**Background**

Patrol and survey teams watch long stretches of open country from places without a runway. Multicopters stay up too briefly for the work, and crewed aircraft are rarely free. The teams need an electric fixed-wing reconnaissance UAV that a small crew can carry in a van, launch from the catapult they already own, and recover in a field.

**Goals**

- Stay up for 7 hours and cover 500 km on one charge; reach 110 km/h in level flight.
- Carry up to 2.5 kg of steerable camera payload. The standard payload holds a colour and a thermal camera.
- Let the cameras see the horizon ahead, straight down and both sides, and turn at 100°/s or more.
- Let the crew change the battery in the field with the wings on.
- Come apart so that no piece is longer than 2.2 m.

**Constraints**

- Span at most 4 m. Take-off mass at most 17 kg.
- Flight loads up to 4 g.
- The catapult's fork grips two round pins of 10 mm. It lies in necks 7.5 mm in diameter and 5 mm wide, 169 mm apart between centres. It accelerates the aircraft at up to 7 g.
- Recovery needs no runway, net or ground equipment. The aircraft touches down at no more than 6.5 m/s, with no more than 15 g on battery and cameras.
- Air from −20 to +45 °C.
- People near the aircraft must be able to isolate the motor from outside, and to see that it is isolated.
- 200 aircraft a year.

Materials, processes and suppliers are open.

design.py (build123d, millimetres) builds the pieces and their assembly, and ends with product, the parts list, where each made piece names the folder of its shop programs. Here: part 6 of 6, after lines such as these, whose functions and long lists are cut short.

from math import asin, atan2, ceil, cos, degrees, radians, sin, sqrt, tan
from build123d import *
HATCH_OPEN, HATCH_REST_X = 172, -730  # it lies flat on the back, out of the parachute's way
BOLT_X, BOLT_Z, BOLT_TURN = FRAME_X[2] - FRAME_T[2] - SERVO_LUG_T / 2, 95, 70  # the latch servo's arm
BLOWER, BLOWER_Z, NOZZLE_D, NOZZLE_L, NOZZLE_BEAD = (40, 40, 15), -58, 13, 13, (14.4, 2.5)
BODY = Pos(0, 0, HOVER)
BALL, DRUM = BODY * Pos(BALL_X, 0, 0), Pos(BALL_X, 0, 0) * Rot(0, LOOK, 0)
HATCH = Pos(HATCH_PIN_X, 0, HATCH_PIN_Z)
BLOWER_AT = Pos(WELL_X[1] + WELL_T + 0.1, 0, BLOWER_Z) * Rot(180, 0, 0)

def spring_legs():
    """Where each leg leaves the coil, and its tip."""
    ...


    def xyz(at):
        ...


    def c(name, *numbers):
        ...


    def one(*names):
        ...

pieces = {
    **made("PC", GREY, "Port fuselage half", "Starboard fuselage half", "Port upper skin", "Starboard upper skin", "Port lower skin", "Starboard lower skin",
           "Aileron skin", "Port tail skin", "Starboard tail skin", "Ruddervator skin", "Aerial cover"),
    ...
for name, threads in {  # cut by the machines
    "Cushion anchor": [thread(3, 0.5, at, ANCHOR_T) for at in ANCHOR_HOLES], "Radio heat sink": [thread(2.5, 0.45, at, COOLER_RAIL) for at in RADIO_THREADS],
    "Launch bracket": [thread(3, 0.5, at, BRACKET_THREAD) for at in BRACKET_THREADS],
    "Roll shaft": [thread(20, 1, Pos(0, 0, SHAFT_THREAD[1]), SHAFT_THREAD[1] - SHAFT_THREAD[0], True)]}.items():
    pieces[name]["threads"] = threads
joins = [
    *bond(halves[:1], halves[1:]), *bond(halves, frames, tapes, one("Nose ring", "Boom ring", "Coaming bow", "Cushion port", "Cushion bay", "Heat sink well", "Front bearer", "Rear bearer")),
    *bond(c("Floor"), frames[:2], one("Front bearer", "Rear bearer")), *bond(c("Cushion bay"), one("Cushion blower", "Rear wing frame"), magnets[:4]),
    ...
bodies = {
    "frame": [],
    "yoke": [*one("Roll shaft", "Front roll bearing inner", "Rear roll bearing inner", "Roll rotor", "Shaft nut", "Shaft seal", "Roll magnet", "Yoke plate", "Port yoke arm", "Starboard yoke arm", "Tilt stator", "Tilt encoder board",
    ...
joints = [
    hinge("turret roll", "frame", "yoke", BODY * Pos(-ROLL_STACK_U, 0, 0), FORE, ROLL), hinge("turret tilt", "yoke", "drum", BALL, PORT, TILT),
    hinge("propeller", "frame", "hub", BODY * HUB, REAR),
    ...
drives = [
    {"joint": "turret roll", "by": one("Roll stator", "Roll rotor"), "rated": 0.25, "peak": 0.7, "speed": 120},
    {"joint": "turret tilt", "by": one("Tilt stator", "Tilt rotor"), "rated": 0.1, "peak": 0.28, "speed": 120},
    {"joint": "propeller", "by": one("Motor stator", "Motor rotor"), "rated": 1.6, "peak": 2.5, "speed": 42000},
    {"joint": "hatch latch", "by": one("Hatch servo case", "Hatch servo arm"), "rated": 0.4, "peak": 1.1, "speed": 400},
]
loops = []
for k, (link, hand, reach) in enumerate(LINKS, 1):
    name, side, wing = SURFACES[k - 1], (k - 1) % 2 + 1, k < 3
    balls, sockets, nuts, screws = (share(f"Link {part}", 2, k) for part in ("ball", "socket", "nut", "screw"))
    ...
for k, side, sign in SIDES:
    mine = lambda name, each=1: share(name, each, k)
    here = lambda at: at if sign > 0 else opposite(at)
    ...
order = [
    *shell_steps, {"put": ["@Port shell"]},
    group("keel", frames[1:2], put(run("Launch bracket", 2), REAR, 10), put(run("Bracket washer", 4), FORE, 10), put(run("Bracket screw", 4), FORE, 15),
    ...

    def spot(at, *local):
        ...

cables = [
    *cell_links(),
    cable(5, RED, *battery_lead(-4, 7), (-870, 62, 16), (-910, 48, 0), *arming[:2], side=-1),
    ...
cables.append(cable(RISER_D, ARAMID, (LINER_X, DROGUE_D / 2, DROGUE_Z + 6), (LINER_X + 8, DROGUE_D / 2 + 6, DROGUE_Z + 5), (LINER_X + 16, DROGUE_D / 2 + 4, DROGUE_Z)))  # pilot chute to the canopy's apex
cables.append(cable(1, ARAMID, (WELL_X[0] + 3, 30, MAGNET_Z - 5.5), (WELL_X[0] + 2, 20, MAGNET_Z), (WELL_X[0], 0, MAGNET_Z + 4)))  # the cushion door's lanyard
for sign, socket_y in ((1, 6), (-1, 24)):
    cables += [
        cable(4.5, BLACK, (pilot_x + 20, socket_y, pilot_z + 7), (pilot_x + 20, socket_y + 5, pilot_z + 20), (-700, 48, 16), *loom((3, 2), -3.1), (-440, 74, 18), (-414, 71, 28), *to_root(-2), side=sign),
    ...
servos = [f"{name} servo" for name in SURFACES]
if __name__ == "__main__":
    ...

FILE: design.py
    product = {
        "name": "Fixed-wing reconnaissance UAV", "yearly": 200, "balances": True,
        "stands": False,  # it has no undercarriage: it flies, or is held on its catapult
        "pieces": pieces, "bodies": bodies, "joins": joins, "joints": joints, "loops": loops, "drives": drives, "order": order, "cables": cables,
        "stops": [*[{"joint": f"blade fold {k}", "at": at, "between": [*c("Blade", k), *c("Propeller yoke")]} for k in (1, 2) for at in (0, 90)],
                  {"joint": "parachute hatch", "at": HATCH_OPEN, "between": one("Parachute hatch", "Saddle tail")}],
        "springs": [{"copy": "Hatch spring-1", **{end: [body, xyz(BODY * HATCH * Pos(tip))] for end, body, (_, tip) in zip(("to", "from"), ("hatch", "frame"), spring_legs())}}],
        "tools": [{"on": "Nose ring-1", "at": xyz(BALL), "payload_kg": 2.5}],
        "show": [
            {"move": {"propeller": 720, "turret tilt": -55, **dict(zip(servos, (22, -22, 18, -18)))}, "seconds": 1.2},
            {"move": {"propeller": 1800, "turret roll": 90, "turret tilt": 10, **dict(zip(servos, (-22, 22, -18, 18)))}, "seconds": 1.4},
            {"move": {"propeller": 2880, "turret roll": -90, "turret tilt": 55, **dict(zip(servos, (0, 0, -18, -18)))}, "seconds": 1.4},
            {"move": {"propeller": 3240, "turret roll": 0, "turret tilt": 0, "hatch latch": BOLT_TURN, **dict.fromkeys(servos, 0)}, "seconds": 1},
            {"move": {"parachute hatch": HATCH_OPEN - 3, "blade fold 1": 85, "blade fold 2": 85}, "seconds": 1}],
        "spec": {"grams": 17000, "size": [None, 4000, None], "volts": 44, "watts": 300, "run_hours": 7,
                 "flows": [{"of": "air", "bar": 0.02, "in": spot(BODY * BLOWER_AT, BLOWER[0] / 2, 0, BLOWER[2] / 2 - 2), "out": spot(BODY * BLOWER_AT, 2 - NOZZLE_L, 0, 0), "bore": 10}]},  # into the cushion
    }
